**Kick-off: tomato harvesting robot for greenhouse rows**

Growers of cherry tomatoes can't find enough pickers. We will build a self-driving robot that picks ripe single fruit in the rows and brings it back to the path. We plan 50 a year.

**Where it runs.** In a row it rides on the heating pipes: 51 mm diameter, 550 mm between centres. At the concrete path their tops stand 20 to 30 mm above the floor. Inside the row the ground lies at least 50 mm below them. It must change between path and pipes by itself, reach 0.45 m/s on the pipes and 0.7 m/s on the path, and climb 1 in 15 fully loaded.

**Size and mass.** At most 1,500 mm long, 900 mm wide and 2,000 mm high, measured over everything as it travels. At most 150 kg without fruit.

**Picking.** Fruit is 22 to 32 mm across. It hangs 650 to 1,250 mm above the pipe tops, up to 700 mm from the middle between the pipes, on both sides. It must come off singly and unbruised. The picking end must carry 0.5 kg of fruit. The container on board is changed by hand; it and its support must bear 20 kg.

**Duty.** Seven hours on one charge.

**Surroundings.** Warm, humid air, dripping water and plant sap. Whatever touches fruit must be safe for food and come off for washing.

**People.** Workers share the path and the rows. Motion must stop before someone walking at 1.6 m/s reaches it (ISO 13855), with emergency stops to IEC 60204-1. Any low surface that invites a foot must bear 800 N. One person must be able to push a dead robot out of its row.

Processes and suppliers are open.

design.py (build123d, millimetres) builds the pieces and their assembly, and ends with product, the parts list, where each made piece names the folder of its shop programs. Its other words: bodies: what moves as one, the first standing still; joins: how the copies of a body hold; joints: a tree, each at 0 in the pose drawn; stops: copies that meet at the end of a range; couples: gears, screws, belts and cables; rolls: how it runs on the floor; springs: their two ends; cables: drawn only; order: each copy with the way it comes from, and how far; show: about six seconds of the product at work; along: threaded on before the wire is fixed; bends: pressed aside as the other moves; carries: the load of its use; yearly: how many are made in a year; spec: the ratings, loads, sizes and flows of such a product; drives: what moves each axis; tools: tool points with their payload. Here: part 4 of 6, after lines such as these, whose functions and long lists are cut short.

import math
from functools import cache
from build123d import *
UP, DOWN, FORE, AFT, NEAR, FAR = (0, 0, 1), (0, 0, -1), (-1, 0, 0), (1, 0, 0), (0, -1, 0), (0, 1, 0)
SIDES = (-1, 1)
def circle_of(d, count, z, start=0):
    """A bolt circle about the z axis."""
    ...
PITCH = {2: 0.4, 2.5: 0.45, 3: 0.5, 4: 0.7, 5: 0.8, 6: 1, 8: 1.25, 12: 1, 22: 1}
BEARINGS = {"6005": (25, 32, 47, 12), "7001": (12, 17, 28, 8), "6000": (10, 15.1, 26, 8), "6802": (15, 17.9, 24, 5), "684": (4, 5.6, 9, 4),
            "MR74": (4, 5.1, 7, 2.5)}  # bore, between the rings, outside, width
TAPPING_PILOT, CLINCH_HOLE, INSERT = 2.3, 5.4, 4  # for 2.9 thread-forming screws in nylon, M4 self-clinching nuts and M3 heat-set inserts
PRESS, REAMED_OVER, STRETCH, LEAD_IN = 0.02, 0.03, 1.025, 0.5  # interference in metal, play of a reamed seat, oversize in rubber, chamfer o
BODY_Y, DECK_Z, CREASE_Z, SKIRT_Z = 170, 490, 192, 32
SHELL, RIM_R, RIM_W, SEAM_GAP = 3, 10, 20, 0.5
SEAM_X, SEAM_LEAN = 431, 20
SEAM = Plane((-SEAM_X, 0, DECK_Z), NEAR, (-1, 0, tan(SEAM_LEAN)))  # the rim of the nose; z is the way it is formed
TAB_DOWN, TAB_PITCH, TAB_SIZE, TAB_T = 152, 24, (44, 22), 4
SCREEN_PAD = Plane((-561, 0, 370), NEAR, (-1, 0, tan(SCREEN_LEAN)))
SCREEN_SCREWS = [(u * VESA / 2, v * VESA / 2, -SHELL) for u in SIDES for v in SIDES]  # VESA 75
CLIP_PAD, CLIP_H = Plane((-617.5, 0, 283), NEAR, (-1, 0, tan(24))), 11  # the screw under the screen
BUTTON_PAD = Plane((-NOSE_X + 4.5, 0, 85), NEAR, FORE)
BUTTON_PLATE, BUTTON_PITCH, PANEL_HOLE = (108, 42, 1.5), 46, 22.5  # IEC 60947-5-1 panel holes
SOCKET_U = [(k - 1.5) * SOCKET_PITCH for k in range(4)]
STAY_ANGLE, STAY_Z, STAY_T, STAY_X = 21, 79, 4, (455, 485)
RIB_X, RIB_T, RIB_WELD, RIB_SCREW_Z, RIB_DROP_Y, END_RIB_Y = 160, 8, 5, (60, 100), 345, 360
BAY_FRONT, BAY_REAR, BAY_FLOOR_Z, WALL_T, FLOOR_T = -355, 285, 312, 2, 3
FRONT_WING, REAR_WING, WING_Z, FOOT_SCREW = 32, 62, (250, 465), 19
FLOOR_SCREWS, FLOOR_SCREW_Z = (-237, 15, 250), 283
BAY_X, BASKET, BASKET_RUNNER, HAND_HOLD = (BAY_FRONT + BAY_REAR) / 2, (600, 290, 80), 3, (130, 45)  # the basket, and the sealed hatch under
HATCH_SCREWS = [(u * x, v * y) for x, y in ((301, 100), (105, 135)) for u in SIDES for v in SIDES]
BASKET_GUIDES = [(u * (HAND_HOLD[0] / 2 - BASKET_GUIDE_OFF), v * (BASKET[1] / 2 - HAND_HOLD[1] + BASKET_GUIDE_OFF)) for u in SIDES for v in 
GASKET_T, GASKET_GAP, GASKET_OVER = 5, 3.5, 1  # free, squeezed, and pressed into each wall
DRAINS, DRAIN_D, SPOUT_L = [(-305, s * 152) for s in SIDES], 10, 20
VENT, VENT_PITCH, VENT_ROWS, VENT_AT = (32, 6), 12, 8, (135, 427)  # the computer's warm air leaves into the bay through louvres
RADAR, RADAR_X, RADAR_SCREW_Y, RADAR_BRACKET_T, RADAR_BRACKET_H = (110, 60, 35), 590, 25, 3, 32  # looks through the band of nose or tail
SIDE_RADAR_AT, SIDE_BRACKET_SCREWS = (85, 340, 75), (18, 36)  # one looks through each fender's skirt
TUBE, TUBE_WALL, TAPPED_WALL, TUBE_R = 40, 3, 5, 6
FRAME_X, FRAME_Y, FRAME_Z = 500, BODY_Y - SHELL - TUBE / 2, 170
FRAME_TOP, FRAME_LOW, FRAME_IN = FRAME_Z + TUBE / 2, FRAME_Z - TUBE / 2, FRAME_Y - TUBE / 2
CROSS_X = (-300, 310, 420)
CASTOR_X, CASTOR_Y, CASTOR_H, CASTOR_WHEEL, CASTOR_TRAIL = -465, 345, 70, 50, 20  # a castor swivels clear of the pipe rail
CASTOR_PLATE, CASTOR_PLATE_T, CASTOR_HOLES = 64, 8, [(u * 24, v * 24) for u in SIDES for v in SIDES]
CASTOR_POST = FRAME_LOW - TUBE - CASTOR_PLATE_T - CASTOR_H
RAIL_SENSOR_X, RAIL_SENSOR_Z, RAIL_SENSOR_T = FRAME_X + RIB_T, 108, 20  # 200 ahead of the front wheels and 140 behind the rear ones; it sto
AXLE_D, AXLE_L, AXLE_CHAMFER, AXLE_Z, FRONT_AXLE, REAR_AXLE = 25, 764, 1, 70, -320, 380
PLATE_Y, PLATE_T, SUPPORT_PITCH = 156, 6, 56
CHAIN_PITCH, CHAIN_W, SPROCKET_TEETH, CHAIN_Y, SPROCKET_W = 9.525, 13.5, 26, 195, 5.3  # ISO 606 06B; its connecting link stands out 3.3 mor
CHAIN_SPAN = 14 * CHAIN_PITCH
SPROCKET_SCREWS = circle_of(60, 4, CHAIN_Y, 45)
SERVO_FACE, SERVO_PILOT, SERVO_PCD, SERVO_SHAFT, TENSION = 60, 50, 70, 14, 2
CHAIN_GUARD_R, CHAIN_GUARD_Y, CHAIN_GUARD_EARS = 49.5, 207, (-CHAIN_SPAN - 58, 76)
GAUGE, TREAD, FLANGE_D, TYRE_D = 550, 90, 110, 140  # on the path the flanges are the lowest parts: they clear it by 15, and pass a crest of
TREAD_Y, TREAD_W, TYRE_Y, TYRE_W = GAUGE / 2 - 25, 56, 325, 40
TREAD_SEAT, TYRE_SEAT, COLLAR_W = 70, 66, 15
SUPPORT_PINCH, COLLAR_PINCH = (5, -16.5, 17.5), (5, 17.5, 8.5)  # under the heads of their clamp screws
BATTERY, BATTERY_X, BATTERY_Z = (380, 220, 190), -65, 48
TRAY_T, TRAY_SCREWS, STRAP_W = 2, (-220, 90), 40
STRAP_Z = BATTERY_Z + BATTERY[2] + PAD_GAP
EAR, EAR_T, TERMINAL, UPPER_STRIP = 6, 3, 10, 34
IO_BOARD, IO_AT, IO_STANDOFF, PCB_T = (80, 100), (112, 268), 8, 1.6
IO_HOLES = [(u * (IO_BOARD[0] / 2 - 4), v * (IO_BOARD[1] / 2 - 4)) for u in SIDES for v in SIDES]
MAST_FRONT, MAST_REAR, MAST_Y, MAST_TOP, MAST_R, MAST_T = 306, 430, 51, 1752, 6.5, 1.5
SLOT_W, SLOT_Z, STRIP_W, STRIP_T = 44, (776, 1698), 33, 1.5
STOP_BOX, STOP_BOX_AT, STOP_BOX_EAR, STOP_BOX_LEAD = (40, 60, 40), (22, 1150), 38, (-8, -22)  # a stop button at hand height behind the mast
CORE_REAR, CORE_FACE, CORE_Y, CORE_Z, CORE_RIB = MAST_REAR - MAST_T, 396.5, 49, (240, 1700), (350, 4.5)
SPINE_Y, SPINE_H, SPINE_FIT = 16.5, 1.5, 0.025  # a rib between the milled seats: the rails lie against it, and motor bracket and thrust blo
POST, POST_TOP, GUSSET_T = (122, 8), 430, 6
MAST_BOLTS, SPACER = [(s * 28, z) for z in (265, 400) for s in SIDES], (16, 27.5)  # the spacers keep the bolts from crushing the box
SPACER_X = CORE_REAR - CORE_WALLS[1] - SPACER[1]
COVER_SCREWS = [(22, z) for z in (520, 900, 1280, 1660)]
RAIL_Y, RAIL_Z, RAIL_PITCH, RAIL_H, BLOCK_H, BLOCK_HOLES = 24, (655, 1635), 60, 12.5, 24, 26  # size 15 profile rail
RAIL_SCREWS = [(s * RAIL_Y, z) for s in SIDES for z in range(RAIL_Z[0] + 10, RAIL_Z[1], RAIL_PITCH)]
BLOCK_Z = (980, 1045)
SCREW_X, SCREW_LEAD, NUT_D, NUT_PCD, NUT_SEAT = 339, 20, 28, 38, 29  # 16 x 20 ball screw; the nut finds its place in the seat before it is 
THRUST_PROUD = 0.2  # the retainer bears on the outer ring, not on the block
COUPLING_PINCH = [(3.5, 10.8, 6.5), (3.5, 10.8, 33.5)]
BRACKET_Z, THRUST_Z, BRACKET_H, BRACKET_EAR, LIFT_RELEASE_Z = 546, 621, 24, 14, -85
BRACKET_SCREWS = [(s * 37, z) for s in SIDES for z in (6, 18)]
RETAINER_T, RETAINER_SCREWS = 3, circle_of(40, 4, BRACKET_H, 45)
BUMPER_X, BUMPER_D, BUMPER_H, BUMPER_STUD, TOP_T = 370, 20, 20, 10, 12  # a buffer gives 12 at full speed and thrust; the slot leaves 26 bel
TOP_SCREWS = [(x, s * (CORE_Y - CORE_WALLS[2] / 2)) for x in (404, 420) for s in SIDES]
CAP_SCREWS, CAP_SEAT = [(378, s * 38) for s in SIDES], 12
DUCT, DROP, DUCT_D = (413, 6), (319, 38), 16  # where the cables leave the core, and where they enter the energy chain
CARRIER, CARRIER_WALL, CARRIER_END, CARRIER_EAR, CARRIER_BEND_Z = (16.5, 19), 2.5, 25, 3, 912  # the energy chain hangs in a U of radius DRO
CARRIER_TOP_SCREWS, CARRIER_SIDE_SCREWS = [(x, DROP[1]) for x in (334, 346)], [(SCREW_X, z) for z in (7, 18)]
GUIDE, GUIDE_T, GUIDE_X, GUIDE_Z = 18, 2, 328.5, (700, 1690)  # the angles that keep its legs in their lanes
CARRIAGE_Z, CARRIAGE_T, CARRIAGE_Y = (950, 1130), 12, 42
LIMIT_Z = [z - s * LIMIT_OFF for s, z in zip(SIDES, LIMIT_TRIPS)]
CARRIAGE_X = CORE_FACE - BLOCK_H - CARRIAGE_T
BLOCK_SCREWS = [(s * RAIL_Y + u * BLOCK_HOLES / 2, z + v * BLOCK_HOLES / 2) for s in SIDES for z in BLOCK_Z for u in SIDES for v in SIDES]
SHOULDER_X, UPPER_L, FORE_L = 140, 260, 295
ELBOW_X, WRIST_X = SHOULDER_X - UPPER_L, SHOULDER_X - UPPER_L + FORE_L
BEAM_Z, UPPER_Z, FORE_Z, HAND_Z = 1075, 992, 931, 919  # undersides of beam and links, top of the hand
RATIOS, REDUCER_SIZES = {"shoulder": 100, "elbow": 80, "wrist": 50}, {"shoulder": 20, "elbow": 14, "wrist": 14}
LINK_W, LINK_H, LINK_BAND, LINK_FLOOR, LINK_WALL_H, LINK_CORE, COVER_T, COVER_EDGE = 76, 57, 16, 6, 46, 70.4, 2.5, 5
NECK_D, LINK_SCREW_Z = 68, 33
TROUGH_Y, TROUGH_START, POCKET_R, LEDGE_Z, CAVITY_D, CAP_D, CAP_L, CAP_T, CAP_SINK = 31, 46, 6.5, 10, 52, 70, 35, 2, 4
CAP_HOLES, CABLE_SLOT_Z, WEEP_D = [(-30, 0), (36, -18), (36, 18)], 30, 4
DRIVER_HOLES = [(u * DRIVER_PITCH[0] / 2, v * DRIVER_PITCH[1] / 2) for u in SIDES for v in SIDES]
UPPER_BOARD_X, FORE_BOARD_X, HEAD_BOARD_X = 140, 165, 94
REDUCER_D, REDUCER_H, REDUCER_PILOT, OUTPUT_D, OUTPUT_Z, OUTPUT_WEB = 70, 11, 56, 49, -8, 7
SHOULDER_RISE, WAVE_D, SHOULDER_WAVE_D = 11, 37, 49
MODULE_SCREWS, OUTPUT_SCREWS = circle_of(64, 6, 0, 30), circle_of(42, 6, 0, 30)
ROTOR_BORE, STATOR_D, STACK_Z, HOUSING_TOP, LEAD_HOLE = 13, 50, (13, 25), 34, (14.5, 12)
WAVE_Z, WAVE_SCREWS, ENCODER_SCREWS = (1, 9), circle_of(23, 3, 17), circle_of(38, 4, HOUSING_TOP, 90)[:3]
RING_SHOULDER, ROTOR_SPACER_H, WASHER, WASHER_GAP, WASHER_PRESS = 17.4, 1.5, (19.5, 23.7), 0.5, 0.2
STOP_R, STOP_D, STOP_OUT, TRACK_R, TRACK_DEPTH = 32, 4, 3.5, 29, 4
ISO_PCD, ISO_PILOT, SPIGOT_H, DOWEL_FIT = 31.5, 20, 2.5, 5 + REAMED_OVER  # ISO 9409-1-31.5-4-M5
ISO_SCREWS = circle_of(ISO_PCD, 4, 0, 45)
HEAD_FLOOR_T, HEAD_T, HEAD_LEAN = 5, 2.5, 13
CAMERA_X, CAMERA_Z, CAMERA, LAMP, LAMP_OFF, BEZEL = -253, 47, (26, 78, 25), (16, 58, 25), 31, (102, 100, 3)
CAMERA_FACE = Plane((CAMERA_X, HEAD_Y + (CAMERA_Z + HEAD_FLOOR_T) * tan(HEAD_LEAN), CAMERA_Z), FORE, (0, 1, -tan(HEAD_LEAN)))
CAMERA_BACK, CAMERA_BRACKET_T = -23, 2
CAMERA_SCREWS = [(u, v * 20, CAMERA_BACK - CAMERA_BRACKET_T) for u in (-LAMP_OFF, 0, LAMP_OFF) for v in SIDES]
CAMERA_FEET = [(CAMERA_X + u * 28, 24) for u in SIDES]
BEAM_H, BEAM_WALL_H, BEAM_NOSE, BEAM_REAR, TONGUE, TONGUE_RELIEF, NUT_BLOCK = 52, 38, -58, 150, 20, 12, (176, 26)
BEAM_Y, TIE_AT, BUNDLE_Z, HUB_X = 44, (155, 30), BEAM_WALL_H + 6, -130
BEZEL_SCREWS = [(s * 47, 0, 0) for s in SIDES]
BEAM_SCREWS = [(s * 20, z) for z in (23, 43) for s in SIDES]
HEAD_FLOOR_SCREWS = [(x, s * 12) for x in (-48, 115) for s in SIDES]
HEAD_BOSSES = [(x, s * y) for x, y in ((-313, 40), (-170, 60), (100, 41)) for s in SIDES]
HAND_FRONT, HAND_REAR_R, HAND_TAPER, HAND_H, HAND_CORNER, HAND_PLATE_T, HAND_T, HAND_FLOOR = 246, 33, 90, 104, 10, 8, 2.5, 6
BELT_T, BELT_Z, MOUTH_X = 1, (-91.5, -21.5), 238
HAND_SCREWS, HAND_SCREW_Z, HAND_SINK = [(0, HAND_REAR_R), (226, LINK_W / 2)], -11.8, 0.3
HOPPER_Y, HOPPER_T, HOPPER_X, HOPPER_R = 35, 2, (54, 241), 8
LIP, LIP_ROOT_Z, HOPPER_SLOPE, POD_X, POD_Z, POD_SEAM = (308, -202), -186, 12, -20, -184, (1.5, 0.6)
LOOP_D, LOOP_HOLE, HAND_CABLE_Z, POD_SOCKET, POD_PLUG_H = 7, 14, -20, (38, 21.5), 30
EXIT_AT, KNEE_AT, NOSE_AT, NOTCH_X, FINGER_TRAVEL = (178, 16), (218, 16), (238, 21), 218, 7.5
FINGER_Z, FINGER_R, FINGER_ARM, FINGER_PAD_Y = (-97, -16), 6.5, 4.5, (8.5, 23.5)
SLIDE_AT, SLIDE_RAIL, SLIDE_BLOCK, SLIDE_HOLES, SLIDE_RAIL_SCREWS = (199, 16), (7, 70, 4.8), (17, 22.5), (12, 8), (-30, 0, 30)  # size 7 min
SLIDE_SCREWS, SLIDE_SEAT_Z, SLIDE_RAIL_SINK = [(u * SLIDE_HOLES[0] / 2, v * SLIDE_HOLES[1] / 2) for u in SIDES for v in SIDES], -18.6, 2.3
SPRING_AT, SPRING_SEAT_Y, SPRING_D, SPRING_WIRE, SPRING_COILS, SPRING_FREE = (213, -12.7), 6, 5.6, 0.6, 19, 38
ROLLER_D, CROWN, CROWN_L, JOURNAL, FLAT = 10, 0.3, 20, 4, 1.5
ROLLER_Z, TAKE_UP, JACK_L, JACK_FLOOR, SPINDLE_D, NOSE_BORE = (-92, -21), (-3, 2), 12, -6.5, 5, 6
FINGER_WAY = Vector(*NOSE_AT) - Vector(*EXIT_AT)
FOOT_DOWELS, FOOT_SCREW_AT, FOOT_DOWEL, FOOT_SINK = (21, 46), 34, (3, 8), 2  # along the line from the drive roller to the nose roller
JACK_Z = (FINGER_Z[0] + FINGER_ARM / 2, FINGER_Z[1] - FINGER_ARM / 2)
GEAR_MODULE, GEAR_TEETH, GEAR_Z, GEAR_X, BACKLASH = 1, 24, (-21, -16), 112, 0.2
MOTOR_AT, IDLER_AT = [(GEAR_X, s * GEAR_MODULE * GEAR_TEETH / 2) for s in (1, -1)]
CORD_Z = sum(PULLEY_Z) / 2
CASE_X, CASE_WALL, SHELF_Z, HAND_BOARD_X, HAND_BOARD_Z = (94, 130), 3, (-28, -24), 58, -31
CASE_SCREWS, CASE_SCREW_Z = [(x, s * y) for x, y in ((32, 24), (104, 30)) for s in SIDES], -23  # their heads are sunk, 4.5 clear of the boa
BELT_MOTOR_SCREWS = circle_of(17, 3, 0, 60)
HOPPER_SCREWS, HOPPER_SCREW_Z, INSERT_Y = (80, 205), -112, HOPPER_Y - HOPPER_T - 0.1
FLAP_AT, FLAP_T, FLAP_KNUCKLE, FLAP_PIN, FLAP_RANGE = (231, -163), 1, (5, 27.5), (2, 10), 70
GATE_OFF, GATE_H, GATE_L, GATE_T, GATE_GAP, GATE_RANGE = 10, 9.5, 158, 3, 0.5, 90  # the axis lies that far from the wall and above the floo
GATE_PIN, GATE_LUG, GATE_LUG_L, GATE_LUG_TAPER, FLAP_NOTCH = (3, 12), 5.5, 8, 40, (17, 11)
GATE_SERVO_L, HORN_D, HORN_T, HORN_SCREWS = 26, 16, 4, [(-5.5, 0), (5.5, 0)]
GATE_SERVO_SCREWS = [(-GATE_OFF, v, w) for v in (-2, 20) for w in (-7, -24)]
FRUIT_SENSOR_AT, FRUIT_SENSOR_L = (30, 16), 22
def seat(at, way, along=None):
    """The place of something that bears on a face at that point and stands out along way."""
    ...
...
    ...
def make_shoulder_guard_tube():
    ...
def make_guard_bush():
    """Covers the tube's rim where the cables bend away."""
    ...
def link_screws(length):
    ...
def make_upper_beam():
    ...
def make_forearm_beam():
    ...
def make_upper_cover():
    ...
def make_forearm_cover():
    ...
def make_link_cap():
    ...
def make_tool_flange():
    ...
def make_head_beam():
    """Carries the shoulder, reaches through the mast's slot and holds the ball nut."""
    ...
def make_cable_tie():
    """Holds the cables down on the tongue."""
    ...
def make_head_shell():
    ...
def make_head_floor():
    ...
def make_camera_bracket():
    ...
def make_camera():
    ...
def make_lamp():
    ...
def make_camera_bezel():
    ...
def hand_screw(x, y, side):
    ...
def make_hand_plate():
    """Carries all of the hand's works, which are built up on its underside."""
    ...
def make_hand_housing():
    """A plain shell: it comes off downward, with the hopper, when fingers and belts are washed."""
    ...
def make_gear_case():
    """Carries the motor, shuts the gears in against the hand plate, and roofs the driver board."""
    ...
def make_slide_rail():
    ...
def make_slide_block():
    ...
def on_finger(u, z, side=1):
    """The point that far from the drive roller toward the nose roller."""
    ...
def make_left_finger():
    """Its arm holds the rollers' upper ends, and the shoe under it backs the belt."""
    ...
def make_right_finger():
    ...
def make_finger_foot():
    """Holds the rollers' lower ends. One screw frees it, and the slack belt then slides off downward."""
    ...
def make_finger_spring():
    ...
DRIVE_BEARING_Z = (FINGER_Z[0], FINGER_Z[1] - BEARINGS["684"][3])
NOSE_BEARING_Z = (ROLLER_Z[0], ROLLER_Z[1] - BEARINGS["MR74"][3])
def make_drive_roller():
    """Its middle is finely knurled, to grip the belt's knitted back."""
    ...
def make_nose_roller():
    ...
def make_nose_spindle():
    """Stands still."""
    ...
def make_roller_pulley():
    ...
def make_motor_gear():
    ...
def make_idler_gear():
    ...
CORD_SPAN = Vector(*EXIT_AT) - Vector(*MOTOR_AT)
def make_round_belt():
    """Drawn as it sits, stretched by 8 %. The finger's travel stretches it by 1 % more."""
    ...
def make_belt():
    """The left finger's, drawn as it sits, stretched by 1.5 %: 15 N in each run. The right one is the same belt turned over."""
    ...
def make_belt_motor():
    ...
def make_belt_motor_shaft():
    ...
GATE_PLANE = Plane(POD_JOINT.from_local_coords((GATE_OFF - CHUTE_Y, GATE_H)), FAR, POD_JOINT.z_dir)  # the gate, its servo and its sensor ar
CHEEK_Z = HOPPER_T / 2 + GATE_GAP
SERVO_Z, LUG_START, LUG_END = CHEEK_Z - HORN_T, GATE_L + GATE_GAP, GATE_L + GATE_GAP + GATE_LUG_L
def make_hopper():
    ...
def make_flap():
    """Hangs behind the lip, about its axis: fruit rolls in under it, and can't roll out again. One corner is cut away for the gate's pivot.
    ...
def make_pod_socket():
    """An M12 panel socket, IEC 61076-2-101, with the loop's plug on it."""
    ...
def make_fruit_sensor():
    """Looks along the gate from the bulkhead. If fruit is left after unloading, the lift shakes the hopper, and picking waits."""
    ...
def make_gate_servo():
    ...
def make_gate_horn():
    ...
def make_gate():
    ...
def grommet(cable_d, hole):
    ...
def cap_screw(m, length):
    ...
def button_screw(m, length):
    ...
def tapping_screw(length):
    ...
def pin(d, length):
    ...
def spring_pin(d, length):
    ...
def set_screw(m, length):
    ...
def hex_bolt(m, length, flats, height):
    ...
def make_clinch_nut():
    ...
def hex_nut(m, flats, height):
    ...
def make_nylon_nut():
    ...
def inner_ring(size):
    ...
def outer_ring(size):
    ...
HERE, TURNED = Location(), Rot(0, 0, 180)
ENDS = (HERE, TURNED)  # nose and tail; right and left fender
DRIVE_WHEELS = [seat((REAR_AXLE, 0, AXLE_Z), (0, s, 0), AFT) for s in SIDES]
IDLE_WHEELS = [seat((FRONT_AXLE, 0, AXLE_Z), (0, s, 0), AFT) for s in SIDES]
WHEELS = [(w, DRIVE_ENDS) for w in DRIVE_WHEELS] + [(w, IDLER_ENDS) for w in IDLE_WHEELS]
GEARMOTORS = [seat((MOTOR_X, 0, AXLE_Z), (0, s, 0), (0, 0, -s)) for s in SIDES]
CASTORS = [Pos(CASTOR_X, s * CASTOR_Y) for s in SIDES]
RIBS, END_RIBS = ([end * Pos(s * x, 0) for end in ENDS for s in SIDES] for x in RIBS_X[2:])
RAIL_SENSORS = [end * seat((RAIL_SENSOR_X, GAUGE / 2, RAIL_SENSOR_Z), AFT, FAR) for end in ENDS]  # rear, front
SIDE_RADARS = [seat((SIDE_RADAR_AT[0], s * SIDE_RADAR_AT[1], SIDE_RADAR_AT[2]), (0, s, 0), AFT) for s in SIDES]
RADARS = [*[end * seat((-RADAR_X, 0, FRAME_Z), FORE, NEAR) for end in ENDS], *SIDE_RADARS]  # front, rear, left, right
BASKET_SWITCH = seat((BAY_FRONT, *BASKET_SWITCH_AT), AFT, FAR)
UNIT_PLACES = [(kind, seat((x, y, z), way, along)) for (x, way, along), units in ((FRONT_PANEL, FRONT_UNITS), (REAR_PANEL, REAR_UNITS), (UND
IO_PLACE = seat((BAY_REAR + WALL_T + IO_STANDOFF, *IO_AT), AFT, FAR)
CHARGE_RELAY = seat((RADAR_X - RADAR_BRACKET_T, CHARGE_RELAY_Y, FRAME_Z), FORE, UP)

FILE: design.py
BUTTONS = [end * BUTTON_PAD.location * Pos(s * BUTTON_PITCH / 2, 0, BUTTON_PLATE[2]) for end in ENDS for s in SIDES]  # start, stop, reset, stop
MAST_STOP = seat((MAST_REAR, *STOP_BOX_AT), AFT, FAR)
STOP_BUTTONS = [*BUTTONS[1::2], MAST_STOP * Pos(0, 0, STOP_BOX[2])]
SOCKETS = [TURNED * SCREEN_PAD.location * Pos(u, 0) for u in SOCKET_U]  # isolator, brake release, lift release, charge socket
TABS = [end * tab_plane(s).location for end in ENDS for s in SIDES]
LIMITS = [seat((CORE_FACE - SPINE_H, 0, z), FORE, (0, -s, 0)) for s, z in zip(SIDES, LIMIT_Z)]
BAY, LIFT = Pos(BAY_X, 0, BAY_FLOOR_Z), Pos(SCREW_X, 0)
HEAD, UPPER, FOREARM, HAND = Pos(SHOULDER_X, 0, BEAM_Z), Pos(SHOULDER_X, 0, UPPER_Z) * TURNED, Pos(ELBOW_X, 0, FORE_Z), Pos(WRIST_X, 0, HAND_Z) * TURNED
JOINTS = [HEAD, UPPER * Pos(UPPER_L, 0), FOREARM * Pos(FORE_L, 0)]  # the underside of what carries each joint
MODULES = [JOINTS[0] * Pos(0, 0, LINK_FLOOR), *[j * Pos(0, 0, LINK_FLOOR) * TURNED for j in JOINTS[1:]]]  # +x looks at its driver board
RISES = (SHOULDER_RISE, 0, 0)
MOTORS = [module * Pos(0, 0, rise) for module, rise in zip(MODULES, RISES)]
DRIVERS = [HEAD * Pos(HEAD_BOARD_X, 0, LEDGE_Z), UPPER * Pos(UPPER_BOARD_X, 0, LEDGE_Z) * TURNED, FOREARM * Pos(FORE_BOARD_X, 0, LEDGE_Z) * TURNED, HAND * seat((HAND_BOARD_X, 0, HAND_BOARD_Z), DOWN, FORE)]
USB_HUB = HEAD * seat((HUB_X, 0, 0), UP, NEAR)
CAMERA_SIDES = [HEAD * Pos(CAMERA_X, 0) * turn * Pos(-CAMERA_X, 0) for turn in (TURNED, HERE)]
CAMERAS = [side * CAMERA_FACE.location for side in CAMERA_SIDES]
BELT_MOTOR = HAND * Pos(*MOTOR_AT, SHELF_Z[0])
GATE = HAND * GATE_PLANE.location
FRUIT_SENSOR = GATE * Pos(*FRUIT_SENSOR_AT, HOPPER_T / 2)
FLAP = HAND * Pos(FLAP_AT[0], 0, FLAP_AT[1])
POD = HAND * Pos(*POD_SOCKET, POD_Z)
DRIVE_ROLLERS, NOSE_ROLLERS, SLIDES = ([HAND * Pos(x, s * y) for s in SIDES] for x, y in (EXIT_AT, NOSE_AT, SLIDE_AT))  # right, left
FEET = [HAND * seat(on_finger(0, 0, s), UP, (FINGER_WAY.X, s * FINGER_WAY.Y, 0)) for s in SIDES]
SPINDLES = [foot * Pos(FINGER_WAY.length, 0) for foot in FEET]
SPRING_SEATS = [HAND * seat((SPRING_AT[0], s * SPRING_SEAT_Y, SPRING_AT[1]), (0, s, 0)) for s in SIDES]
ROUND_BELTS = [HAND * seat((x, y, CORD_Z), UP, (CORD_SPAN.X, s * CORD_SPAN.Y, 0)) for s, (x, y) in zip(SIDES, (IDLER_AT, MOTOR_AT))]
IDLER_TURN = 180 / GEAR_TEETH  # a gap takes the motor gear's tooth


def screwed(places, points, way, screw):
    """That screw, or other part, at each of the points in each of the places."""
    return [place * seat(p, way) * screw for place in places for p in points]


def copies_at(places, piece):
    return [place * piece for place in places]


def units(kind):
    return [place for name, place in (*UNIT_PLACES, ("charge relay", CHARGE_RELAY), ("hub", USB_HUB)) if name == kind]


if __name__ == "__main__":
    wheel_bearings = [w * Pos(0, 0, z) for w, ends in WHEELS for z in (ends[0], ends[1] - BEARINGS["6005"][3])]
    thrust_bearings = [LIFT * Pos(0, 0, LOCK_NUT_Z + k * BEARINGS["7001"][3]) for k in (0, 1)]
    rotor_bearings = [m * Pos(0, 0, z) for m in MOTORS for z in (LOW_BEARING_Z, HIGH_BEARING_Z)]
    drive_bearings = [roller * Pos(0, 0, z) for roller in DRIVE_ROLLERS for z in DRIVE_BEARING_Z]
    nose_bearings = [roller * Pos(0, 0, z) for roller in NOSE_ROLLERS for z in NOSE_BEARING_Z]
    supports = [w * Pos(0, 0, PLATE_Y) * Rot(180, 0, 0) for w, _ in WHEELS]
    collars = [w * seat((0, 0, z), way, AFT) for w, ends in WHEELS for z, way in zip(ends, (DOWN, UP))]
    coupling = LIFT * Pos(0, 0, BRACKET_Z + 15) * TURNED
    reducer_ring, reducer_output, wave_generator = make_reducer_ring(), make_reducer_output(), make_wave_generator()
    assembly = Compound(children=[
        # frame
        *copies_at([Pos(0, s * FRAME_Y, FRAME_Z) for s in SIDES], make_long_tube()),  # Long tube
        *copies_at([Location((x, 0, FRAME_Z), (0, 0, 90)) for x in CROSS_X], make_cross_tube()),  # Cross tube
        Location((CASTOR_X, 0, FRAME_Z - TUBE), (0, 0, 90)) * make_outrigger(),  # Outrigger-1
        *copies_at([seat((FRONT_AXLE, y, AXLE_Z), NEAR, AFT) for y in (-PLATE_Y, PLATE_Y + PLATE_T)], make_front_axle_plate()),  # Front axle plate

        *copies_at([seat((REAR_AXLE, y, AXLE_Z), NEAR, AFT) for y in (-PLATE_Y, PLATE_Y + PLATE_T)], make_rear_axle_plate()),  # Rear axle plate
        *copies_at([c * seat((0, 0, FRAME_LOW - TUBE - CASTOR_POST / 2), AFT, UP) for c in CASTORS], make_castor_post()),  # Castor post
        *copies_at([c * Pos(0, 0, CASTOR_H) for c in CASTORS], make_castor_plate()),  # Castor plate
        seat((CORE_REAR, 0, FRAME_TOP), AFT, FAR) * make_mast_post(),  # Mast post-1
        *copies_at([seat((CORE_REAR, y, FRAME_TOP), NEAR, AFT) for y in (-CORE_Y - 2, CORE_Y + 2 + GUSSET_T)], make_mast_gusset()),  # Mast gusset
        *copies_at(RIBS, make_fender_rib()),  # Fender rib
        *copies_at(END_RIBS, make_end_rib()),  # End rib
        # running gear
        *copies_at([seat((x, 0, AXLE_Z), FAR) for x in (REAR_AXLE, FRONT_AXLE)], make_axle()),  # Axle
        *copies_at(supports, make_axle_support()),  # Axle support
        *screwed(supports, [(s * SUPPORT_PITCH / 2, 0, 10) for s in SIDES], UP, cap_screw(6, 16)),  # Support screw
        *screwed(supports, [SUPPORT_PINCH], AFT, cap_screw(4, 14)),  # Support clamp screw
        *copies_at(collars, make_collar()),  # Axle collar
        *screwed(collars, [COLLAR_PINCH], AFT, cap_screw(4, 14)),  # Collar screw
        *copies_at(DRIVE_WHEELS, make_drive_hub()),  # Drive hub
        *copies_at(IDLE_WHEELS, make_idler_hub()),  # Idler hub
        *copies_at([w for w, _ in WHEELS], make_tyre(TREAD_SEAT / STRETCH, TREAD, TREAD_Y, TREAD_W)),  # Rail tyre
        *copies_at(DRIVE_WHEELS, make_tyre(TYRE_SEAT / STRETCH, TYRE_D, TYRE_Y, TYRE_W)),  # Floor tyre
        *copies_at(wheel_bearings, inner_ring("6005")),  # Wheel bearing inner
        *copies_at(wheel_bearings, outer_ring("6005")),  # Wheel bearing outer
        *copies_at(DRIVE_WHEELS, make_wheel_sprocket()),  # Wheel sprocket
        *screwed(DRIVE_WHEELS, [(x, y, z - SPROCKET_W) for x, y, z in SPROCKET_SCREWS], DOWN, cap_screw(5, 16)),  # Sprocket screw
        *copies_at([m * Pos(0, 0, PLATE_Y) for m in GEARMOTORS], make_gearmotor_case()),  # Gearmotor
        *copies_at([m * Pos(0, 0, PLATE_Y) for m in GEARMOTORS], make_gearmotor_shaft()),  # Gearmotor shaft
        *screwed(GEARMOTORS, circle_of(SERVO_PCD, 4, PLATE_Y + PLATE_T, 45), UP, make_ring(5.3, 10, 0, 1)),  # Gearmotor washer
        *screwed(GEARMOTORS, circle_of(SERVO_PCD, 4, PLATE_Y + PLATE_T + 1, 45), UP, hex_bolt(5, 16, 8, 3.5)),  # Gearmotor screw
        *copies_at(GEARMOTORS, make_motor_sprocket()),  # Motor sprocket
        *screwed(GEARMOTORS, [(SERVO_SHAFT / 2 + 10, 0, CHAIN_Y - 14)], AFT, set_screw(5, 10)),  # Sprocket set screw
        *copies_at([w * Pos(-CHAIN_SPAN / 2, 0, CHAIN_Y - SPROCKET_W) for w in DRIVE_WHEELS], make_chain()),  # Chain
        *copies_at(DRIVE_WHEELS, make_chain_guard()),  # Chain guard
        *copies_at(DRIVE_WHEELS, make_chain_guard_mate()),  # Chain guard mate
        *screwed(DRIVE_WHEELS, [(x, s * 10, PLATE_Y + PLATE_T + 4) for x in CHAIN_GUARD_EARS for s in SIDES], UP, button_screw(4, 10)),  # Chain guard screw
        *copies_at(CASTORS, make_castor_top()),  # Castor top
        *copies_at(CASTORS, make_castor_fork()),  # Castor fork
        *copies_at([c * seat((-CASTOR_TRAIL, 0, CASTOR_WHEEL / 2), FAR) for c in CASTORS], make_castor_wheel()),  # Castor wheel
        *screwed(CASTORS, [(x, y, CASTOR_H - 3) for x, y in CASTOR_HOLES], DOWN, cap_screw(6, 10)),  # Castor screw
        # battery, bay and electrics
        Pos(BATTERY_X, 0) * make_battery_tray(),  # Battery tray-1
        Pos(BATTERY_X, 0, BATTERY_Z) * make_battery(),  # Battery-1
        Pos(BATTERY_X, 0) * make_battery_strap(),  # Battery strap-1
        Pos(BATTERY_X, 0, STRAP_Z) * make_battery_pad(),  # Battery pad-1
        Pos(BAY_FRONT, 0) * TURNED * make_front_wall(),  # Front wall-1
        Pos(BAY_REAR, 0) * make_rear_wall(),  # Rear wall-1
        *screwed([HERE], [(x, s * FRAME_Y, FRAME_LOW - TRAY_T) for x in TRAY_SCREWS for s in SIDES], DOWN, button_screw(5, 12)),  # Tray screw
        *screwed([HERE], [(x, s * FRAME_Y, FRAME_TOP + WALL_T) for x in (BATTERY_X, BAY_FRONT - FOOT_SCREW, BAY_REAR + FOOT_SCREW) for s in SIDES], UP, cap_screw(5, 12)),  # Foot screw
        BAY * make_bay_floor(),  # Bay floor-1
        *[seat((x, s * (BODY_Y - SHELL - FLOOR_T), FLOOR_SCREW_Z), (0, -s, 0)) * make_clinch_nut() for s in SIDES for x in FLOOR_SCREWS],  # Floor nut
        *screwed([BAY], [(x, y, -FLOOR_T) for x, y in HATCH_SCREWS], DOWN, make_clinch_nut()),  # Hatch nut
        BAY * make_bay_gasket(),  # Bay gasket-1
        *screwed([BAY], [(x, y, 0) for x, y in DRAINS], UP, make_drain_spout()),  # Drain spout
        *copies_at([seat((BAY_FRONT, s * VENT_AT[0], VENT_AT[1]), AFT, FAR) for s in SIDES], make_louvre()),  # Louvre
        *copies_at([Pos((BAY_REAR + SEAM_X) / 2, 0) * turn for turn in (TURNED, HERE)], make_deck_seal()),  # Deck seal
        BAY * Pos(0, 0, GASKET_GAP) * make_hatch(),  # Hatch-1
        *screwed([BAY], [(x, y, GASKET_GAP + FLOOR_T) for x, y in BASKET_GUIDES], UP, make_basket_guide()),  # Basket guide
        *screwed([BAY], [(x, y, GASKET_GAP) for x, y in BASKET_GUIDES], DOWN, tapping_screw(13)),  # Basket guide screw
        *screwed([BAY], [(x, y, GASKET_GAP + FLOOR_T) for x, y in HATCH_SCREWS], UP, button_screw(4, 12)),  # Hatch screw
        BAY * Pos(0, 0, GASKET_GAP + FLOOR_T + BASKET_RUNNER) * make_basket(),  # Basket-1
        units("computer")[0] * make_unit("computer"),  # Computer-1
        units("router")[0] * make_unit("router"),  # Router-1
        units("converter")[0] * make_unit("converter"),  # Converter 12 V-1
        units("converter")[1] * make_unit("converter"),  # Converter 24 V-1
        *copies_at(units("drive"), make_unit("drive")),  # Servo drive
        units("fuse")[0] * make_unit("fuse"),  # Fuse holder-1
        units("fuses")[0] * make_unit("fuses"),  # Fuse block-1
        units("precharge")[0] * make_unit("precharge"),  # Precharge relay-1
        *copies_at(units("contactor"), make_unit("contactor")),  # Contactor
        units("relay")[0] * make_unit("relay"),  # Safety relay-1
        *[place * Pos(u, v, EAR_T) * button_screw(4, 8) for kind, place in UNIT_PLACES for u, v in unit_ears(kind)],  # Unit screw
        *[place * seat((u, v, -WALL_T), DOWN) * make_clinch_nut() for kind, place in UNIT_PLACES for u, v in unit_ears(kind)],  # Unit nut
        *[seat((x, s * (BODY_Y - SHELL - WALL_T), z), (0, -s, 0)) * make_clinch_nut() for x in WING_X for s in SIDES for z in WING_Z],  # Wall nut
        IO_PLACE * make_io_board(),  # IO board-1
        *screwed([IO_PLACE], [(u, v, -IO_STANDOFF - WALL_T) for u, v in IO_HOLES], UP, make_ring(3, 4.2, 0, IO_STANDOFF + WALL_T)),  # Standoff
        *screwed([IO_PLACE], [(u, v, PCB_T) for u, v in IO_HOLES], UP, button_screw(3, 6)),  # IO board screw
        # covers
        HERE * make_left_panel(),  # Left panel-1
        HERE * make_right_panel(),  # Right panel-1
        *[seat((x, s * BODY_Y, z), (0, s, 0)) * button_screw(4, 8) for s in SIDES for x, z in PANEL_SCREWS],  # Panel screw
        *screwed(ENDS, [(s * x, BODY_Y, FRAME_Z) for s in SIDES for x in STAY_X], FAR, button_screw(5, 12)),  # Sill screw
        SEAM.location * make_nose(),  # Nose-1
        TURNED * SEAM.location * make_tail(),  # Tail-1
        *copies_at(TABS, make_seam_tab()),  # Seam tab
        *screwed(TABS, [(-TAB_PITCH / 2, 0, -SHELL)], DOWN, button_screw(4, 8)),  # Tab screw
        *[end * place(s) * button_screw(4, 8) for end in ENDS for place in (nose_tab_screw, band_screw) for s in SIDES],  # Shell screw
        *copies_at(ENDS, make_left_stay()),  # Left stay
        *copies_at(ENDS, make_right_stay()),  # Right stay
        *copies_at(ENDS, make_radar_bracket()),  # Radar bracket
        *[end * seat((-x, s * (FRAME_IN - STAY_T - RADAR_BRACKET_T), FRAME_Z), (0, -s, 0)) * button_screw(5, 12) for end in ENDS for s in SIDES for x in STAY_X],  # Stay screw
        *copies_at(SIDE_RADARS, make_side_bracket()),  # Side bracket
        *screwed(SIDE_RADARS, [(RIB_X + RIB_T / 2 - SIDE_RADAR_AT[0], 0, w) for w in SIDE_BRACKET_SCREWS], AFT, button_screw(4, 12)),  # Side bracket screw
        *copies_at(RADARS, make_radar()),  # Safety radar
        *screwed(RADARS, [(s * RADAR_SCREW_Y, 0, -RADAR_BRACKET_T) for s in SIDES], DOWN, button_screw(4, 10)),  # Radar screw
        CHARGE_RELAY * make_unit("charge relay"),  # Charge relay-1
        *screwed([CHARGE_RELAY], [(u, v, EAR_T) for u, v in unit_ears("charge relay")], UP, button_screw(4, 6)),  # Charge relay screw
        *copies_at(ENDS, make_fender()),  # Fender
        *copies_at(ENDS, make_fender_backing()),  # Fender backing
        *screwed(RIBS, [skirt_point(0, z) for z in RIB_SCREW_Z], SKIRT_WAY, button_screw(4, 10)),  # Fender screw
        *copies_at(RAIL_SENSORS, make_rail_sensor()),  # Rail sensor
        *screwed(RAIL_SENSORS, [(0, s * 8, RAIL_SENSOR_T) for s in SIDES], UP, cap_screw(4, 25)),  # Sensor screw
        SCREEN_PAD.location * make_screen(),  # Touch screen-1
        *screwed([SCREEN_PAD.location], SCREEN_SCREWS, DOWN, button_screw(4, 8)),  # Screen screw
        CLIP_PAD.location * make_lead_clip(),  # Lead clip-1
        CLIP_PAD.location * button_screw(4, 8),  # Lead clip screw-1
        *copies_at([end * BUTTON_PAD.location for end in ENDS], make_button_plate()),  # Button plate
        *copies_at(BUTTONS[::2], make_push_button()),  # Push button
        *copies_at(STOP_BUTTONS, make_legend_ring()),  # Legend ring
        *copies_at([b * Pos(0, 0, 1) for b in STOP_BUTTONS], make_stop_button()),  # Emergency stop button
        SOCKETS[0] * make_isolator(),  # Isolator-1
        SOCKETS[1] * make_release_knob(),  # Brake release-1
        SOCKETS[2] * make_release_knob(),  # Lift release-1
        SOCKETS[3] * make_charge_socket(),  # Charge socket-1
        BASKET_SWITCH * make_basket_switch(),  # Basket switch-1
        *screwed([b * Pos(0, 0, -BUTTON_PLATE[2]) for b in BUTTONS] + SOCKETS + [BASKET_SWITCH * Pos(0, 0, SHELL - WALL_T)], [(0, 0, -SHELL)], DOWN, hex_nut(22, 26, 4)),  # Panel nut
        # mast
        HERE * make_mast_core(),  # Mast core-1
        *screwed([HERE], [(CORE_REAR + POST[1], y, z) for y, z in MAST_BOLTS], AFT, cap_screw(8, 55)),  # Mast bolt
        *screwed([HERE], [(SPACER_X, y, z) for y, z in MAST_BOLTS], AFT, make_mast_spacer()),  # Mast spacer
        *screwed([HERE], [(SPACER_X, y, z) for y, z in MAST_BOLTS], FORE, make_ring(8.4, 16, 0, 1.6)),  # Mast washer
        *screwed([HERE], [(SPACER_X - 1.6, y, z) for y, z in MAST_BOLTS], FORE, make_nylon_nut()),  # Mast nut
        *copies_at([Pos(CORE_FACE, s * RAIL_Y) for s in SIDES], make_rail()),  # Rail
        *screwed([HERE], [(CORE_FACE - RAIL_H + 5.3, y, z) for y, z in RAIL_SCREWS], FORE, cap_screw(4, 14)),  # Rail screw
        *copies_at([Pos(CORE_FACE, s * RAIL_Y, z) for s in SIDES for z in BLOCK_Z], make_rail_block()),  # Rail block
        LIFT * Pos(0, 0, BRACKET_Z) * make_motor_bracket(),  # Motor bracket-1
        LIFT * Pos(0, 0, THRUST_Z) * make_thrust_block(),  # Thrust block-1
        *screwed([Pos(0, 0, z) for z in (BRACKET_Z, THRUST_Z)], [(CORE_FACE - BRACKET_EAR, y, z) for y, z in BRACKET_SCREWS], FORE, cap_screw(5, 20)),  # Bracket screw
        LIFT * Pos(0, 0, BRACKET_Z) * make_lift_servo(),  # Lift servo-1
        LIFT * Pos(0, 0, BRACKET_Z) * make_lift_servo_shaft(),  # Lift servo shaft-1
        *screwed([LIFT], circle_of(SERVO_PCD, 4, BRACKET_Z - 7, 45), DOWN, cap_screw(5, 16)),  # Servo screw
        coupling * make_coupling(),  # Coupling-1
        *screwed([coupling], COUPLING_PINCH, AFT, cap_screw(3, 10)),  # Coupling screw
        LIFT * make_ball_screw(),  # Ball screw-1
        LIFT * Pos(0, 0, BEAM_Z) * make_ball_nut(),  # Ball nut-1
        *screwed([LIFT], circle_of(NUT_PCD, 4, BEAM_Z - 10, 45), DOWN, cap_screw(5, 20)),  # Nut screw
        *copies_at(thrust_bearings, inner_ring("7001")),  # Thrust bearing inner
        *copies_at(thrust_bearings, outer_ring("7001")),  # Thrust bearing outer
        LIFT * Pos(0, 0, LOCK_NUT_Z) * make_lock_nut(),  # Lock nut-1
        LIFT * Pos(0, 0, SCREW_SHOULDER) * make_bearing_retainer(),  # Bearing retainer-1
        *screwed([LIFT * Pos(0, 0, THRUST_Z + THRUST_PROUD + RETAINER_T)], RETAINER_SCREWS, UP, cap_screw(4, 10)),  # Retainer screw
        Pos(0, 0, CORE_Z[1]) * make_top_plate(),  # Top plate-1
        *screwed([HERE], [(x, y, CORE_Z[1] + TOP_T) for x, y in TOP_SCREWS], UP, cap_screw(4, 20)),  # Top screw
        *screwed([HERE], [(x, y, CORE_Z[1] + TOP_T) for x, y in (DUCT, DROP)], UP, grommet(13, DUCT_D)),  # Mast grommet
        LIFT * Pos(0, 0, TOP_BEARING_Z) * inner_ring("6000"),  # Top bearing inner-1
        LIFT * Pos(0, 0, TOP_BEARING_Z) * outer_ring("6000"),  # Top bearing outer-1
        *copies_at([seat((BUMPER_X, 0, THRUST_Z + BRACKET_H), UP), seat((BUMPER_X, 0, CORE_Z[1]), DOWN)], make_bumper()),  # Buffer
        *copies_at(LIMITS, make_limit_sensor()),  # Limit sensor
        *screwed(LIMITS, [(0, 0, 6)], UP, cap_screw(4, 12)),  # Limit screw
        HERE * make_left_mast_cover(),  # Left mast cover-1
        HERE * make_right_mast_cover(),  # Right mast cover-1
        *copies_at([Pos(MAST_FRONT + MAST_T + STRIP_T / 2, 0) * turn for turn in (TURNED, HERE)], make_slot_strip()),  # Slot strip
        *copies_at([seat((GUIDE_X, s * (MAST_Y - MAST_T), sum(GUIDE_Z) / 2), (0, 0, -s), AFT) for s in SIDES], make_carrier_guide()),  # Carrier guide
        Pos(*DROP, CORE_Z[1]) * make_fixed_carrier_end(),  # Fixed carrier end-1
        *screwed([HERE], [(x, y, CORE_Z[1] - CARRIER_EAR) for x, y in CARRIER_TOP_SCREWS], DOWN, button_screw(4, 10)),  # Fixed end screw
        Pos(DROP[0], -DROP[1], BEAM_Z) * make_moving_carrier_end(),  # Moving carrier end-1
        *screwed([HERE], [(x, -NUT_BLOCK[1] - CARRIER_EAR, BEAM_Z + z) for x, z in CARRIER_SIDE_SCREWS], NEAR, button_screw(4, 8)),  # Moving end screw
        MAST_STOP * make_stop_box(),  # Stop box-1
        *screwed([MAST_STOP], [(0, s * STOP_BOX_EAR, EAR_T) for s in SIDES], UP, button_screw(4, 10)),  # Stop box screw
        *screwed([HERE], [(MAST_REAR, s * y, z) for s in SIDES for y, z in COVER_SCREWS], AFT, button_screw(4, 8)),  # Mast cover screw
        Pos(0, 0, COVER_Z[1]) * make_mast_cap(),  # Mast cap-1
        *screwed([HERE], [(x, y, COVER_Z[1] + CAP_SEAT) for x, y in CAP_SCREWS], UP, cap_screw(4, 20)),  # Mast cap screw
        # carriage and camera head
        seat((CARRIAGE_X + CARRIAGE_T, 0, BEAM_Z), FORE, NEAR) * make_carriage_plate(),  # Carriage plate-1
        *screwed([HERE], [(CARRIAGE_X + 5, y, z) for y, z in BLOCK_SCREWS], FORE, cap_screw(4, 12)),  # Block screw
        HEAD * make_head_beam(),  # Head beam-1
        *screwed([HERE], [(CARRIAGE_X + CARRIAGE_T - 5, y, BEAM_Z + z) for y, z in BEAM_SCREWS], AFT, cap_screw(5, 16)),  # Beam screw
        HEAD * make_cable_tie(),  # Cable tie-1
        HEAD * make_head_floor(),  # Head floor-1
        *screwed([HEAD], [(x, y, -HEAD_FLOOR_T) for x, y in HEAD_FLOOR_SCREWS], DOWN, button_screw(4, 10)),  # Head floor screw
        USB_HUB * make_unit("hub"),  # USB hub-1
        *screwed([USB_HUB], [(u, v, EAR_T) for u, v in unit_ears("hub")], UP, button_screw(4, 8)),  # USB hub screw
        *copies_at(CAMERA_SIDES, make_camera_bracket()),  # Camera bracket
        *screwed(CAMERA_SIDES, [(x, y, CAMERA_BRACKET_T) for x, y in CAMERA_FEET], UP, button_screw(4, 6)),  # Camera foot screw
        *copies_at([c * Pos(0, 0, CAMERA_BACK) for c in CAMERAS], make_camera()),  # Camera
        *copies_at([c * Pos(s * LAMP_OFF, 0, CAMERA_BACK) for c in CAMERAS for s in SIDES], make_lamp()),  # Lamp
        *screwed(CAMERAS, CAMERA_SCREWS, DOWN, button_screw(3, 6)),  # Camera screw
        HEAD * make_head_shell(),  # Head shell-1
        *screwed([HEAD], [(x, y, -HEAD_FLOOR_T) for x, y in HEAD_BOSSES], DOWN, tapping_screw(13)),  # Head shell screw
        *copies_at(CAMERAS, make_camera_bezel()),  # Camera bezel
        *screwed([c * Pos(0, 0, BEZEL[2]) for c in CAMERAS], BEZEL_SCREWS, UP, tapping_screw(9.5)),  # Bezel screw
        # shoulder, elbow and wrist
        MODULES[0] * make_reducer_ring(SHOULDER_RISE, SHOULDER_WAVE_D),  # Shoulder reducer-1
        MODULES[0] * make_reducer_output(SHOULDER_RISE, SHOULDER_WAVE_D),  # Shoulder output-1
        MOTORS[0] * make_wave_generator(SHOULDER_WAVE_D),  # Shoulder wave generator-1
        MODULES[1] * reducer_ring,  # Elbow reducer-1
        MODULES[1] * reducer_output,  # Elbow output-1
        MODULES[1] * wave_generator,  # Elbow wave generator-1
        MODULES[2] * reducer_ring,  # Wrist reducer-1
        MODULES[2] * reducer_output,  # Wrist output-1
        MODULES[2] * wave_generator,  # Wrist wave generator-1
        *copies_at(MOTORS, make_rotor_shaft()),  # Rotor shaft
        *screwed(MOTORS, WAVE_SCREWS, UP, cap_screw(2.5, 12)),  # Wave generator screw
        *copies_at(MOTORS, make_ring(30.05, 33, *STACK_Z)),  # Motor rotor
        *copies_at(MOTORS, make_stator()),  # Motor stator
        *copies_at(rotor_bearings, inner_ring("6802")),  # Rotor bearing inner
        *copies_at(rotor_bearings, outer_ring("6802")),  # Rotor bearing outer
        *copies_at([b * Pos(0, 0, BEARINGS["6802"][3]) for b in rotor_bearings], make_rotor_spacer()),  # Rotor spacer
        *copies_at(MOTORS, make_ring(*WASHER, WASHER_Z, LOW_BEARING_Z + WASHER_PRESS)),  # Rotor wave washer
        *copies_at(MOTORS, make_motor_housing()),  # Motor housing
        *screwed([MOTORS[0] * Pos(0, 0, REDUCER_H + 3)], MODULE_SCREWS, UP, cap_screw(3, 30)),  # Shoulder module screw
        *screwed([m * Pos(0, 0, REDUCER_H + 3) for m in MOTORS[1:]], MODULE_SCREWS, UP, cap_screw(3, 20)),  # Module screw
        *copies_at(MOTORS, make_ring(15.04, 26, ENCODER_Z, ROTOR_TOP)),  # Encoder ring
        *copies_at(MOTORS, make_encoder_head()),  # Encoder head
        *screwed([m * Pos(0, 0, 4) for m in MOTORS], ENCODER_SCREWS, UP, cap_screw(2.5, 8)),  # Encoder screw
        *screwed(MOTORS, [(*LEAD_HOLE, HOUSING_TOP)], UP, grommet(3, 5)),  # Lead grommet
        *copies_at(MODULES, make_lip_seal()),  # Lip seal
        *screwed(JOINTS, [(STOP_R, 0, -STOP_OUT)], UP, pin(STOP_D, 14)),  # Stop pin
        MODULES[0] * make_shoulder_guard_tube(),  # Shoulder guard tube-1
        *copies_at(MODULES[1:], make_guard_tube()),  # Guard tube
        *copies_at(MOTORS, make_guard_bush()),  # Guard bush
        *screwed([m * Pos(0, 0, OUTPUT_Z - OUTPUT_WEB) for m in MODULES], OUTPUT_SCREWS, DOWN, cap_screw(3, 12)),  # Output screw
        *copies_at(DRIVERS, make_driver_board()),  # Driver board
        *copies_at(DRIVERS[:3], make_shorting_relay()),  # Shorting relay
        *screwed(DRIVERS[:3], [(u, v, PCB_T) for u, v in DRIVER_HOLES], UP, button_screw(3, 6)),  # Driver screw

        UPPER * make_upper_beam(),  # Upper beam-1
        UPPER * make_upper_cover(),  # Upper cover-1
        FOREARM * make_forearm_beam(),  # Forearm beam-1
        FOREARM * make_forearm_cover(),  # Forearm cover-1
        *[link * seat((x, s * LINK_W / 2, LINK_SCREW_Z), (0, s, 0)) * button_screw(3, 8) for link, length in ((UPPER, UPPER_L), (FOREARM, FORE_L)) for s in SIDES for x in link_screws(length)],  # Link cover screw
        *copies_at([link * Pos(0, 0, CAP_SINK - CAP_T) for link in (UPPER, FOREARM)], make_link_cap()),  # Link cap
        *screwed([UPPER, FOREARM], [(x, y, CAP_SINK - CAP_T) for x, y in CAP_HOLES], DOWN, button_screw(3, 8)),  # Link cap screw
        HAND * make_tool_flange(),  # Tool flange-1
        # hand
        HAND * make_hand_plate(),  # Hand plate-1
        HAND * Pos(ISO_PCD / 2, 0, -6) * pin(5, 12),  # Hand dowel-1
        *screwed([HAND * Pos(0, 0, -HAND_PLATE_T)], ISO_SCREWS, DOWN, cap_screw(5, 16)),  # Flange screw
        HAND * make_hand_housing(),  # Hand housing-1
        *[HAND * seat(hand_screw(x, y, s), (0, s, 0)) * button_screw(3, 8) for s in SIDES for x, y in HAND_SCREWS],  # Hand screw
        HAND * make_gear_case(),  # Gear case-1
        *screwed([HAND], [(x, y, CASE_SCREW_Z) for x, y in CASE_SCREWS], DOWN, button_screw(3, 20)),  # Gear case screw
        *screwed(DRIVERS[3:], [(u, v, PCB_T) for u, v in DRIVER_HOLES], UP, tapping_screw(9.5)),  # Hand board screw
        HAND * Pos(SLIDE_AT[0], 0) * make_slide_rail(),  # Slide rail-1
        *screwed([HAND], [(SLIDE_AT[0], y, SLIDE_RAIL_SINK - HAND_PLATE_T - SLIDE_RAIL[2]) for y in SLIDE_RAIL_SCREWS], DOWN, cap_screw(2, 10)),  # Slide rail screw
        *copies_at(SLIDES, make_slide_block()),  # Slide block
        *screwed(SLIDES, [(u, v, SLIDE_SEAT_Z) for u, v in SLIDE_SCREWS], DOWN, cap_screw(2, 5)),  # Finger screw
        HAND * make_right_finger(),  # Right finger-1
        HAND * make_left_finger(),  # Left finger-1
        *copies_at(SPRING_SEATS, make_finger_spring()),  # Finger spring
        *copies_at(DRIVE_ROLLERS, make_drive_roller()),  # Drive roller
        *copies_at(NOSE_ROLLERS, make_nose_roller()),  # Nose roller
        *copies_at(drive_bearings, inner_ring("684")),  # Roller bearing inner
        *copies_at(drive_bearings, outer_ring("684")),  # Roller bearing outer
        *copies_at(nose_bearings, inner_ring("MR74")),  # Nose bearing inner
        *copies_at(nose_bearings, outer_ring("MR74")),  # Nose bearing outer
        *copies_at(SPINDLES, make_nose_spindle()),  # Nose spindle
        *screwed(SPINDLES, [(JACK_FLOOR + JACK_L, 0, z) for z in JACK_Z], AFT, set_screw(2, JACK_L)),  # Jack screw
        *copies_at(FEET, make_finger_foot()),  # Finger foot
        *screwed(FEET, [(u, 0, FINGER_Z[0] + 1) for u in FOOT_DOWELS], UP, pin(*FOOT_DOWEL)),  # Finger dowel
        *screwed(FEET, [(FOOT_SCREW_AT, 0, FINGER_Z[0] + FINGER_ARM)], DOWN, make_ring(3, INSERT, -4, 0)),  # Finger insert
        *screwed(FEET, [(FOOT_SCREW_AT, 0, FINGER_Z[0] + FOOT_SINK)], DOWN, button_screw(3, 6)),  # Finger foot screw
        *copies_at([HAND * seat((0, 0, sum(BELT_Z) / 2), (0, 0, s), AFT) for s in SIDES], make_belt()),  # Picking belt
        *copies_at(DRIVE_ROLLERS, make_roller_pulley()),  # Roller pulley
        *copies_at(ROUND_BELTS, make_round_belt()),  # Round belt
        HAND * Pos(*MOTOR_AT) * make_motor_gear(),  # Motor gear-1
        HAND * Pos(*IDLER_AT) * Rot(0, 0, IDLER_TURN) * make_idler_gear(),  # Idler gear-1
        HAND * Pos(*IDLER_AT, -24.5) * pin(JOURNAL, 24),  # Idler pin-1
        BELT_MOTOR * make_belt_motor(),  # Belt motor-1
        BELT_MOTOR * make_belt_motor_shaft(),  # Belt motor shaft-1
        *screwed([BELT_MOTOR * Pos(0, 0, SHELF_Z[1] - SHELF_Z[0])], BELT_MOTOR_SCREWS, UP, cap_screw(2, 8)),  # Belt motor screw
        HAND * make_hopper(),  # Hopper-1
        *[HAND * seat((x, s * INSERT_Y, HOPPER_SCREW_Z), (0, s, 0)) * make_ring(3, INSERT, -4, 0) for s in SIDES for x in HOPPER_SCREWS],  # Hopper insert
        *[HAND * seat((x, s * HOPPER_Y, HOPPER_SCREW_Z), (0, s, 0)) * button_screw(3, 6) for s in SIDES for x in HOPPER_SCREWS],  # Hopper screw
        FLAP * make_flap(),  # Flap-1
        *[FLAP * seat((0, s * HOPPER_Y, 0), (0, -s, 0)) * spring_pin(*FLAP_PIN) for s in SIDES],  # Flap pin
        HAND * seat((-HAND_REAR_R, 0, HAND_CABLE_Z), FORE) * grommet(LOOP_D, LOOP_HOLE),  # Loop grommet-1
        POD * make_pod_socket(),  # Pod socket-1
        POD * seat((0, 0, -HOPPER_T), DOWN) * hex_nut(12, 15, 3),  # Pod socket nut-1
        GATE * make_gate_servo(),  # Gate servo-1
        GATE * make_gate_horn(),  # Gate horn-1
        GATE * make_gate(),  # Gate-1
        *screwed([GATE * Pos(-HOPPER_T, 0)], GATE_SERVO_SCREWS, FORE, cap_screw(2, 6)),  # Gate servo screw
        *screwed([GATE], [(u, v, CHEEK_Z + GATE_T) for u, v in HORN_SCREWS], UP, cap_screw(2, 6)),  # Horn screw
        GATE * Pos(0, 0, LUG_END - GATE_PIN[1]) * spring_pin(*GATE_PIN),  # Gate pin-1
        FRUIT_SENSOR * make_fruit_sensor(),  # Fruit sensor-1
        FRUIT_SENSOR * seat((0, 0, -HOPPER_T), DOWN) * hex_nut(12, 15, 3),  # Fruit sensor nut-1
    ])


# ================================================================ pieces
STEEL, STAINLESS, BILLET, SHEET, NYLON = "mild steel S235", "stainless steel 304", "aluminium 6061-T6", "aluminium 5052-H32", "PA12"
GREY, BLACK, GLOSS, MATT = "#4b4a55 paint", "#1a1a1c paint", "#0c0d12 plastic", "#1a1a1c plastic"


def made(material, finish, *names, **words):
    return {name: {"folder": name.lower().replace(" ", "_"), "material": material, "finish": finish, **words} for name in names}


def standard(size, *names):
    """Button heads, thread-forming screws, plain pins and the hand's M2 screws lie in the greenhouse's wet and are stainless; other cap screws are zinc plated."""
    kind = size.split()[0]
    words = {"material": STAINLESS, "finish": "stainless steel"} if kind in ("ISO7380", "TAPPING", "ISO2338") or " M2x" in size else {"finish": "zinc steel"} if kind == "ISO4762" else {}
    return {name: {"bought": size, **words} for name in names}


def bought(name, material, finish, grams, *threads, **words):
    return {"bought": name, "material": material, "finish": finish, "grams": grams, **({"threads": sum(threads, [])} if threads else {}), **words}


def tapped(m, points, way, depth, male=False):
    """Threads that begin at those points, in a face that looks along way."""
    return [{"male": male, "d": m, "pitch": PITCH[m], "from": list(p), "to": list(Vector(*p) - Vector(way) * depth)} for p in points]


def pinched(m, *points):
    return tapped(m, [(-0.75, y, z) for _, y, z in points], AFT, 2.5 * m)


def strain_wave(joint):
    size = REDUCER_SIZES[joint.lower()]
    name, (half, wave) = f"hollow strain wave reducer size {size}, {RATIOS[joint.lower()]}:1, with crossed roller bearing", {14: (150, 45), 20: (275, 100)}[size]
    return {f"{joint} reducer": bought(name, "steel C45", "steel", half),
            f"{joint} output": bought(name, "steel C45", "steel", half, tapped(3, [(x, y, OUTPUT_Z) for x, y, _ in OUTPUT_SCREWS], DOWN, 6.5)),
            f"{joint} wave generator": bought(name, "steel C45", "steel", wave, tapped(2.5, [(x, y, WAVE_Z[1]) for x, y, _ in WAVE_SCREWS], UP, 6))}


GEARMOTOR = "brushless gear motor 48 V 100 W, 25:1, 7 N m at 115 rpm, with encoder and spring brake 0.6 N m with hand release"
LIFT_SERVO = "servo motor 48 V 200 W 0.64 N m 3000 rpm, with multi-turn absolute encoder and spring brake 1.3 N m with hand release"
BALL_SCREW = "ball screw 16 x 20 with flange nut, ends machined"
ARM_MOTOR = "frameless brushless motor 50 x 16, 48 V 100 W"
ARM_ENCODER = "absolute magnetic ring encoder 5 V, multi-turn without battery (Wiegand counter)"
HAND_MOTOR = "brushless gear motor 22 mm 48 V 15 W, 12:1, with Hall sensors and encoder"
GATE_SERVO = "sealed bus servo 5 V 0.8 N m with absolute encoder, IP67"
NOSE_BEARING = "sealed stainless ball bearing MR74, 4 x 7 x 2.5"
CASTOR = "heavy-duty swivel castor 50 mm, 70 high, 150 kg"
PANEL_THREAD = tapped(22, [(0, 0, 0)], UP, 22, True)
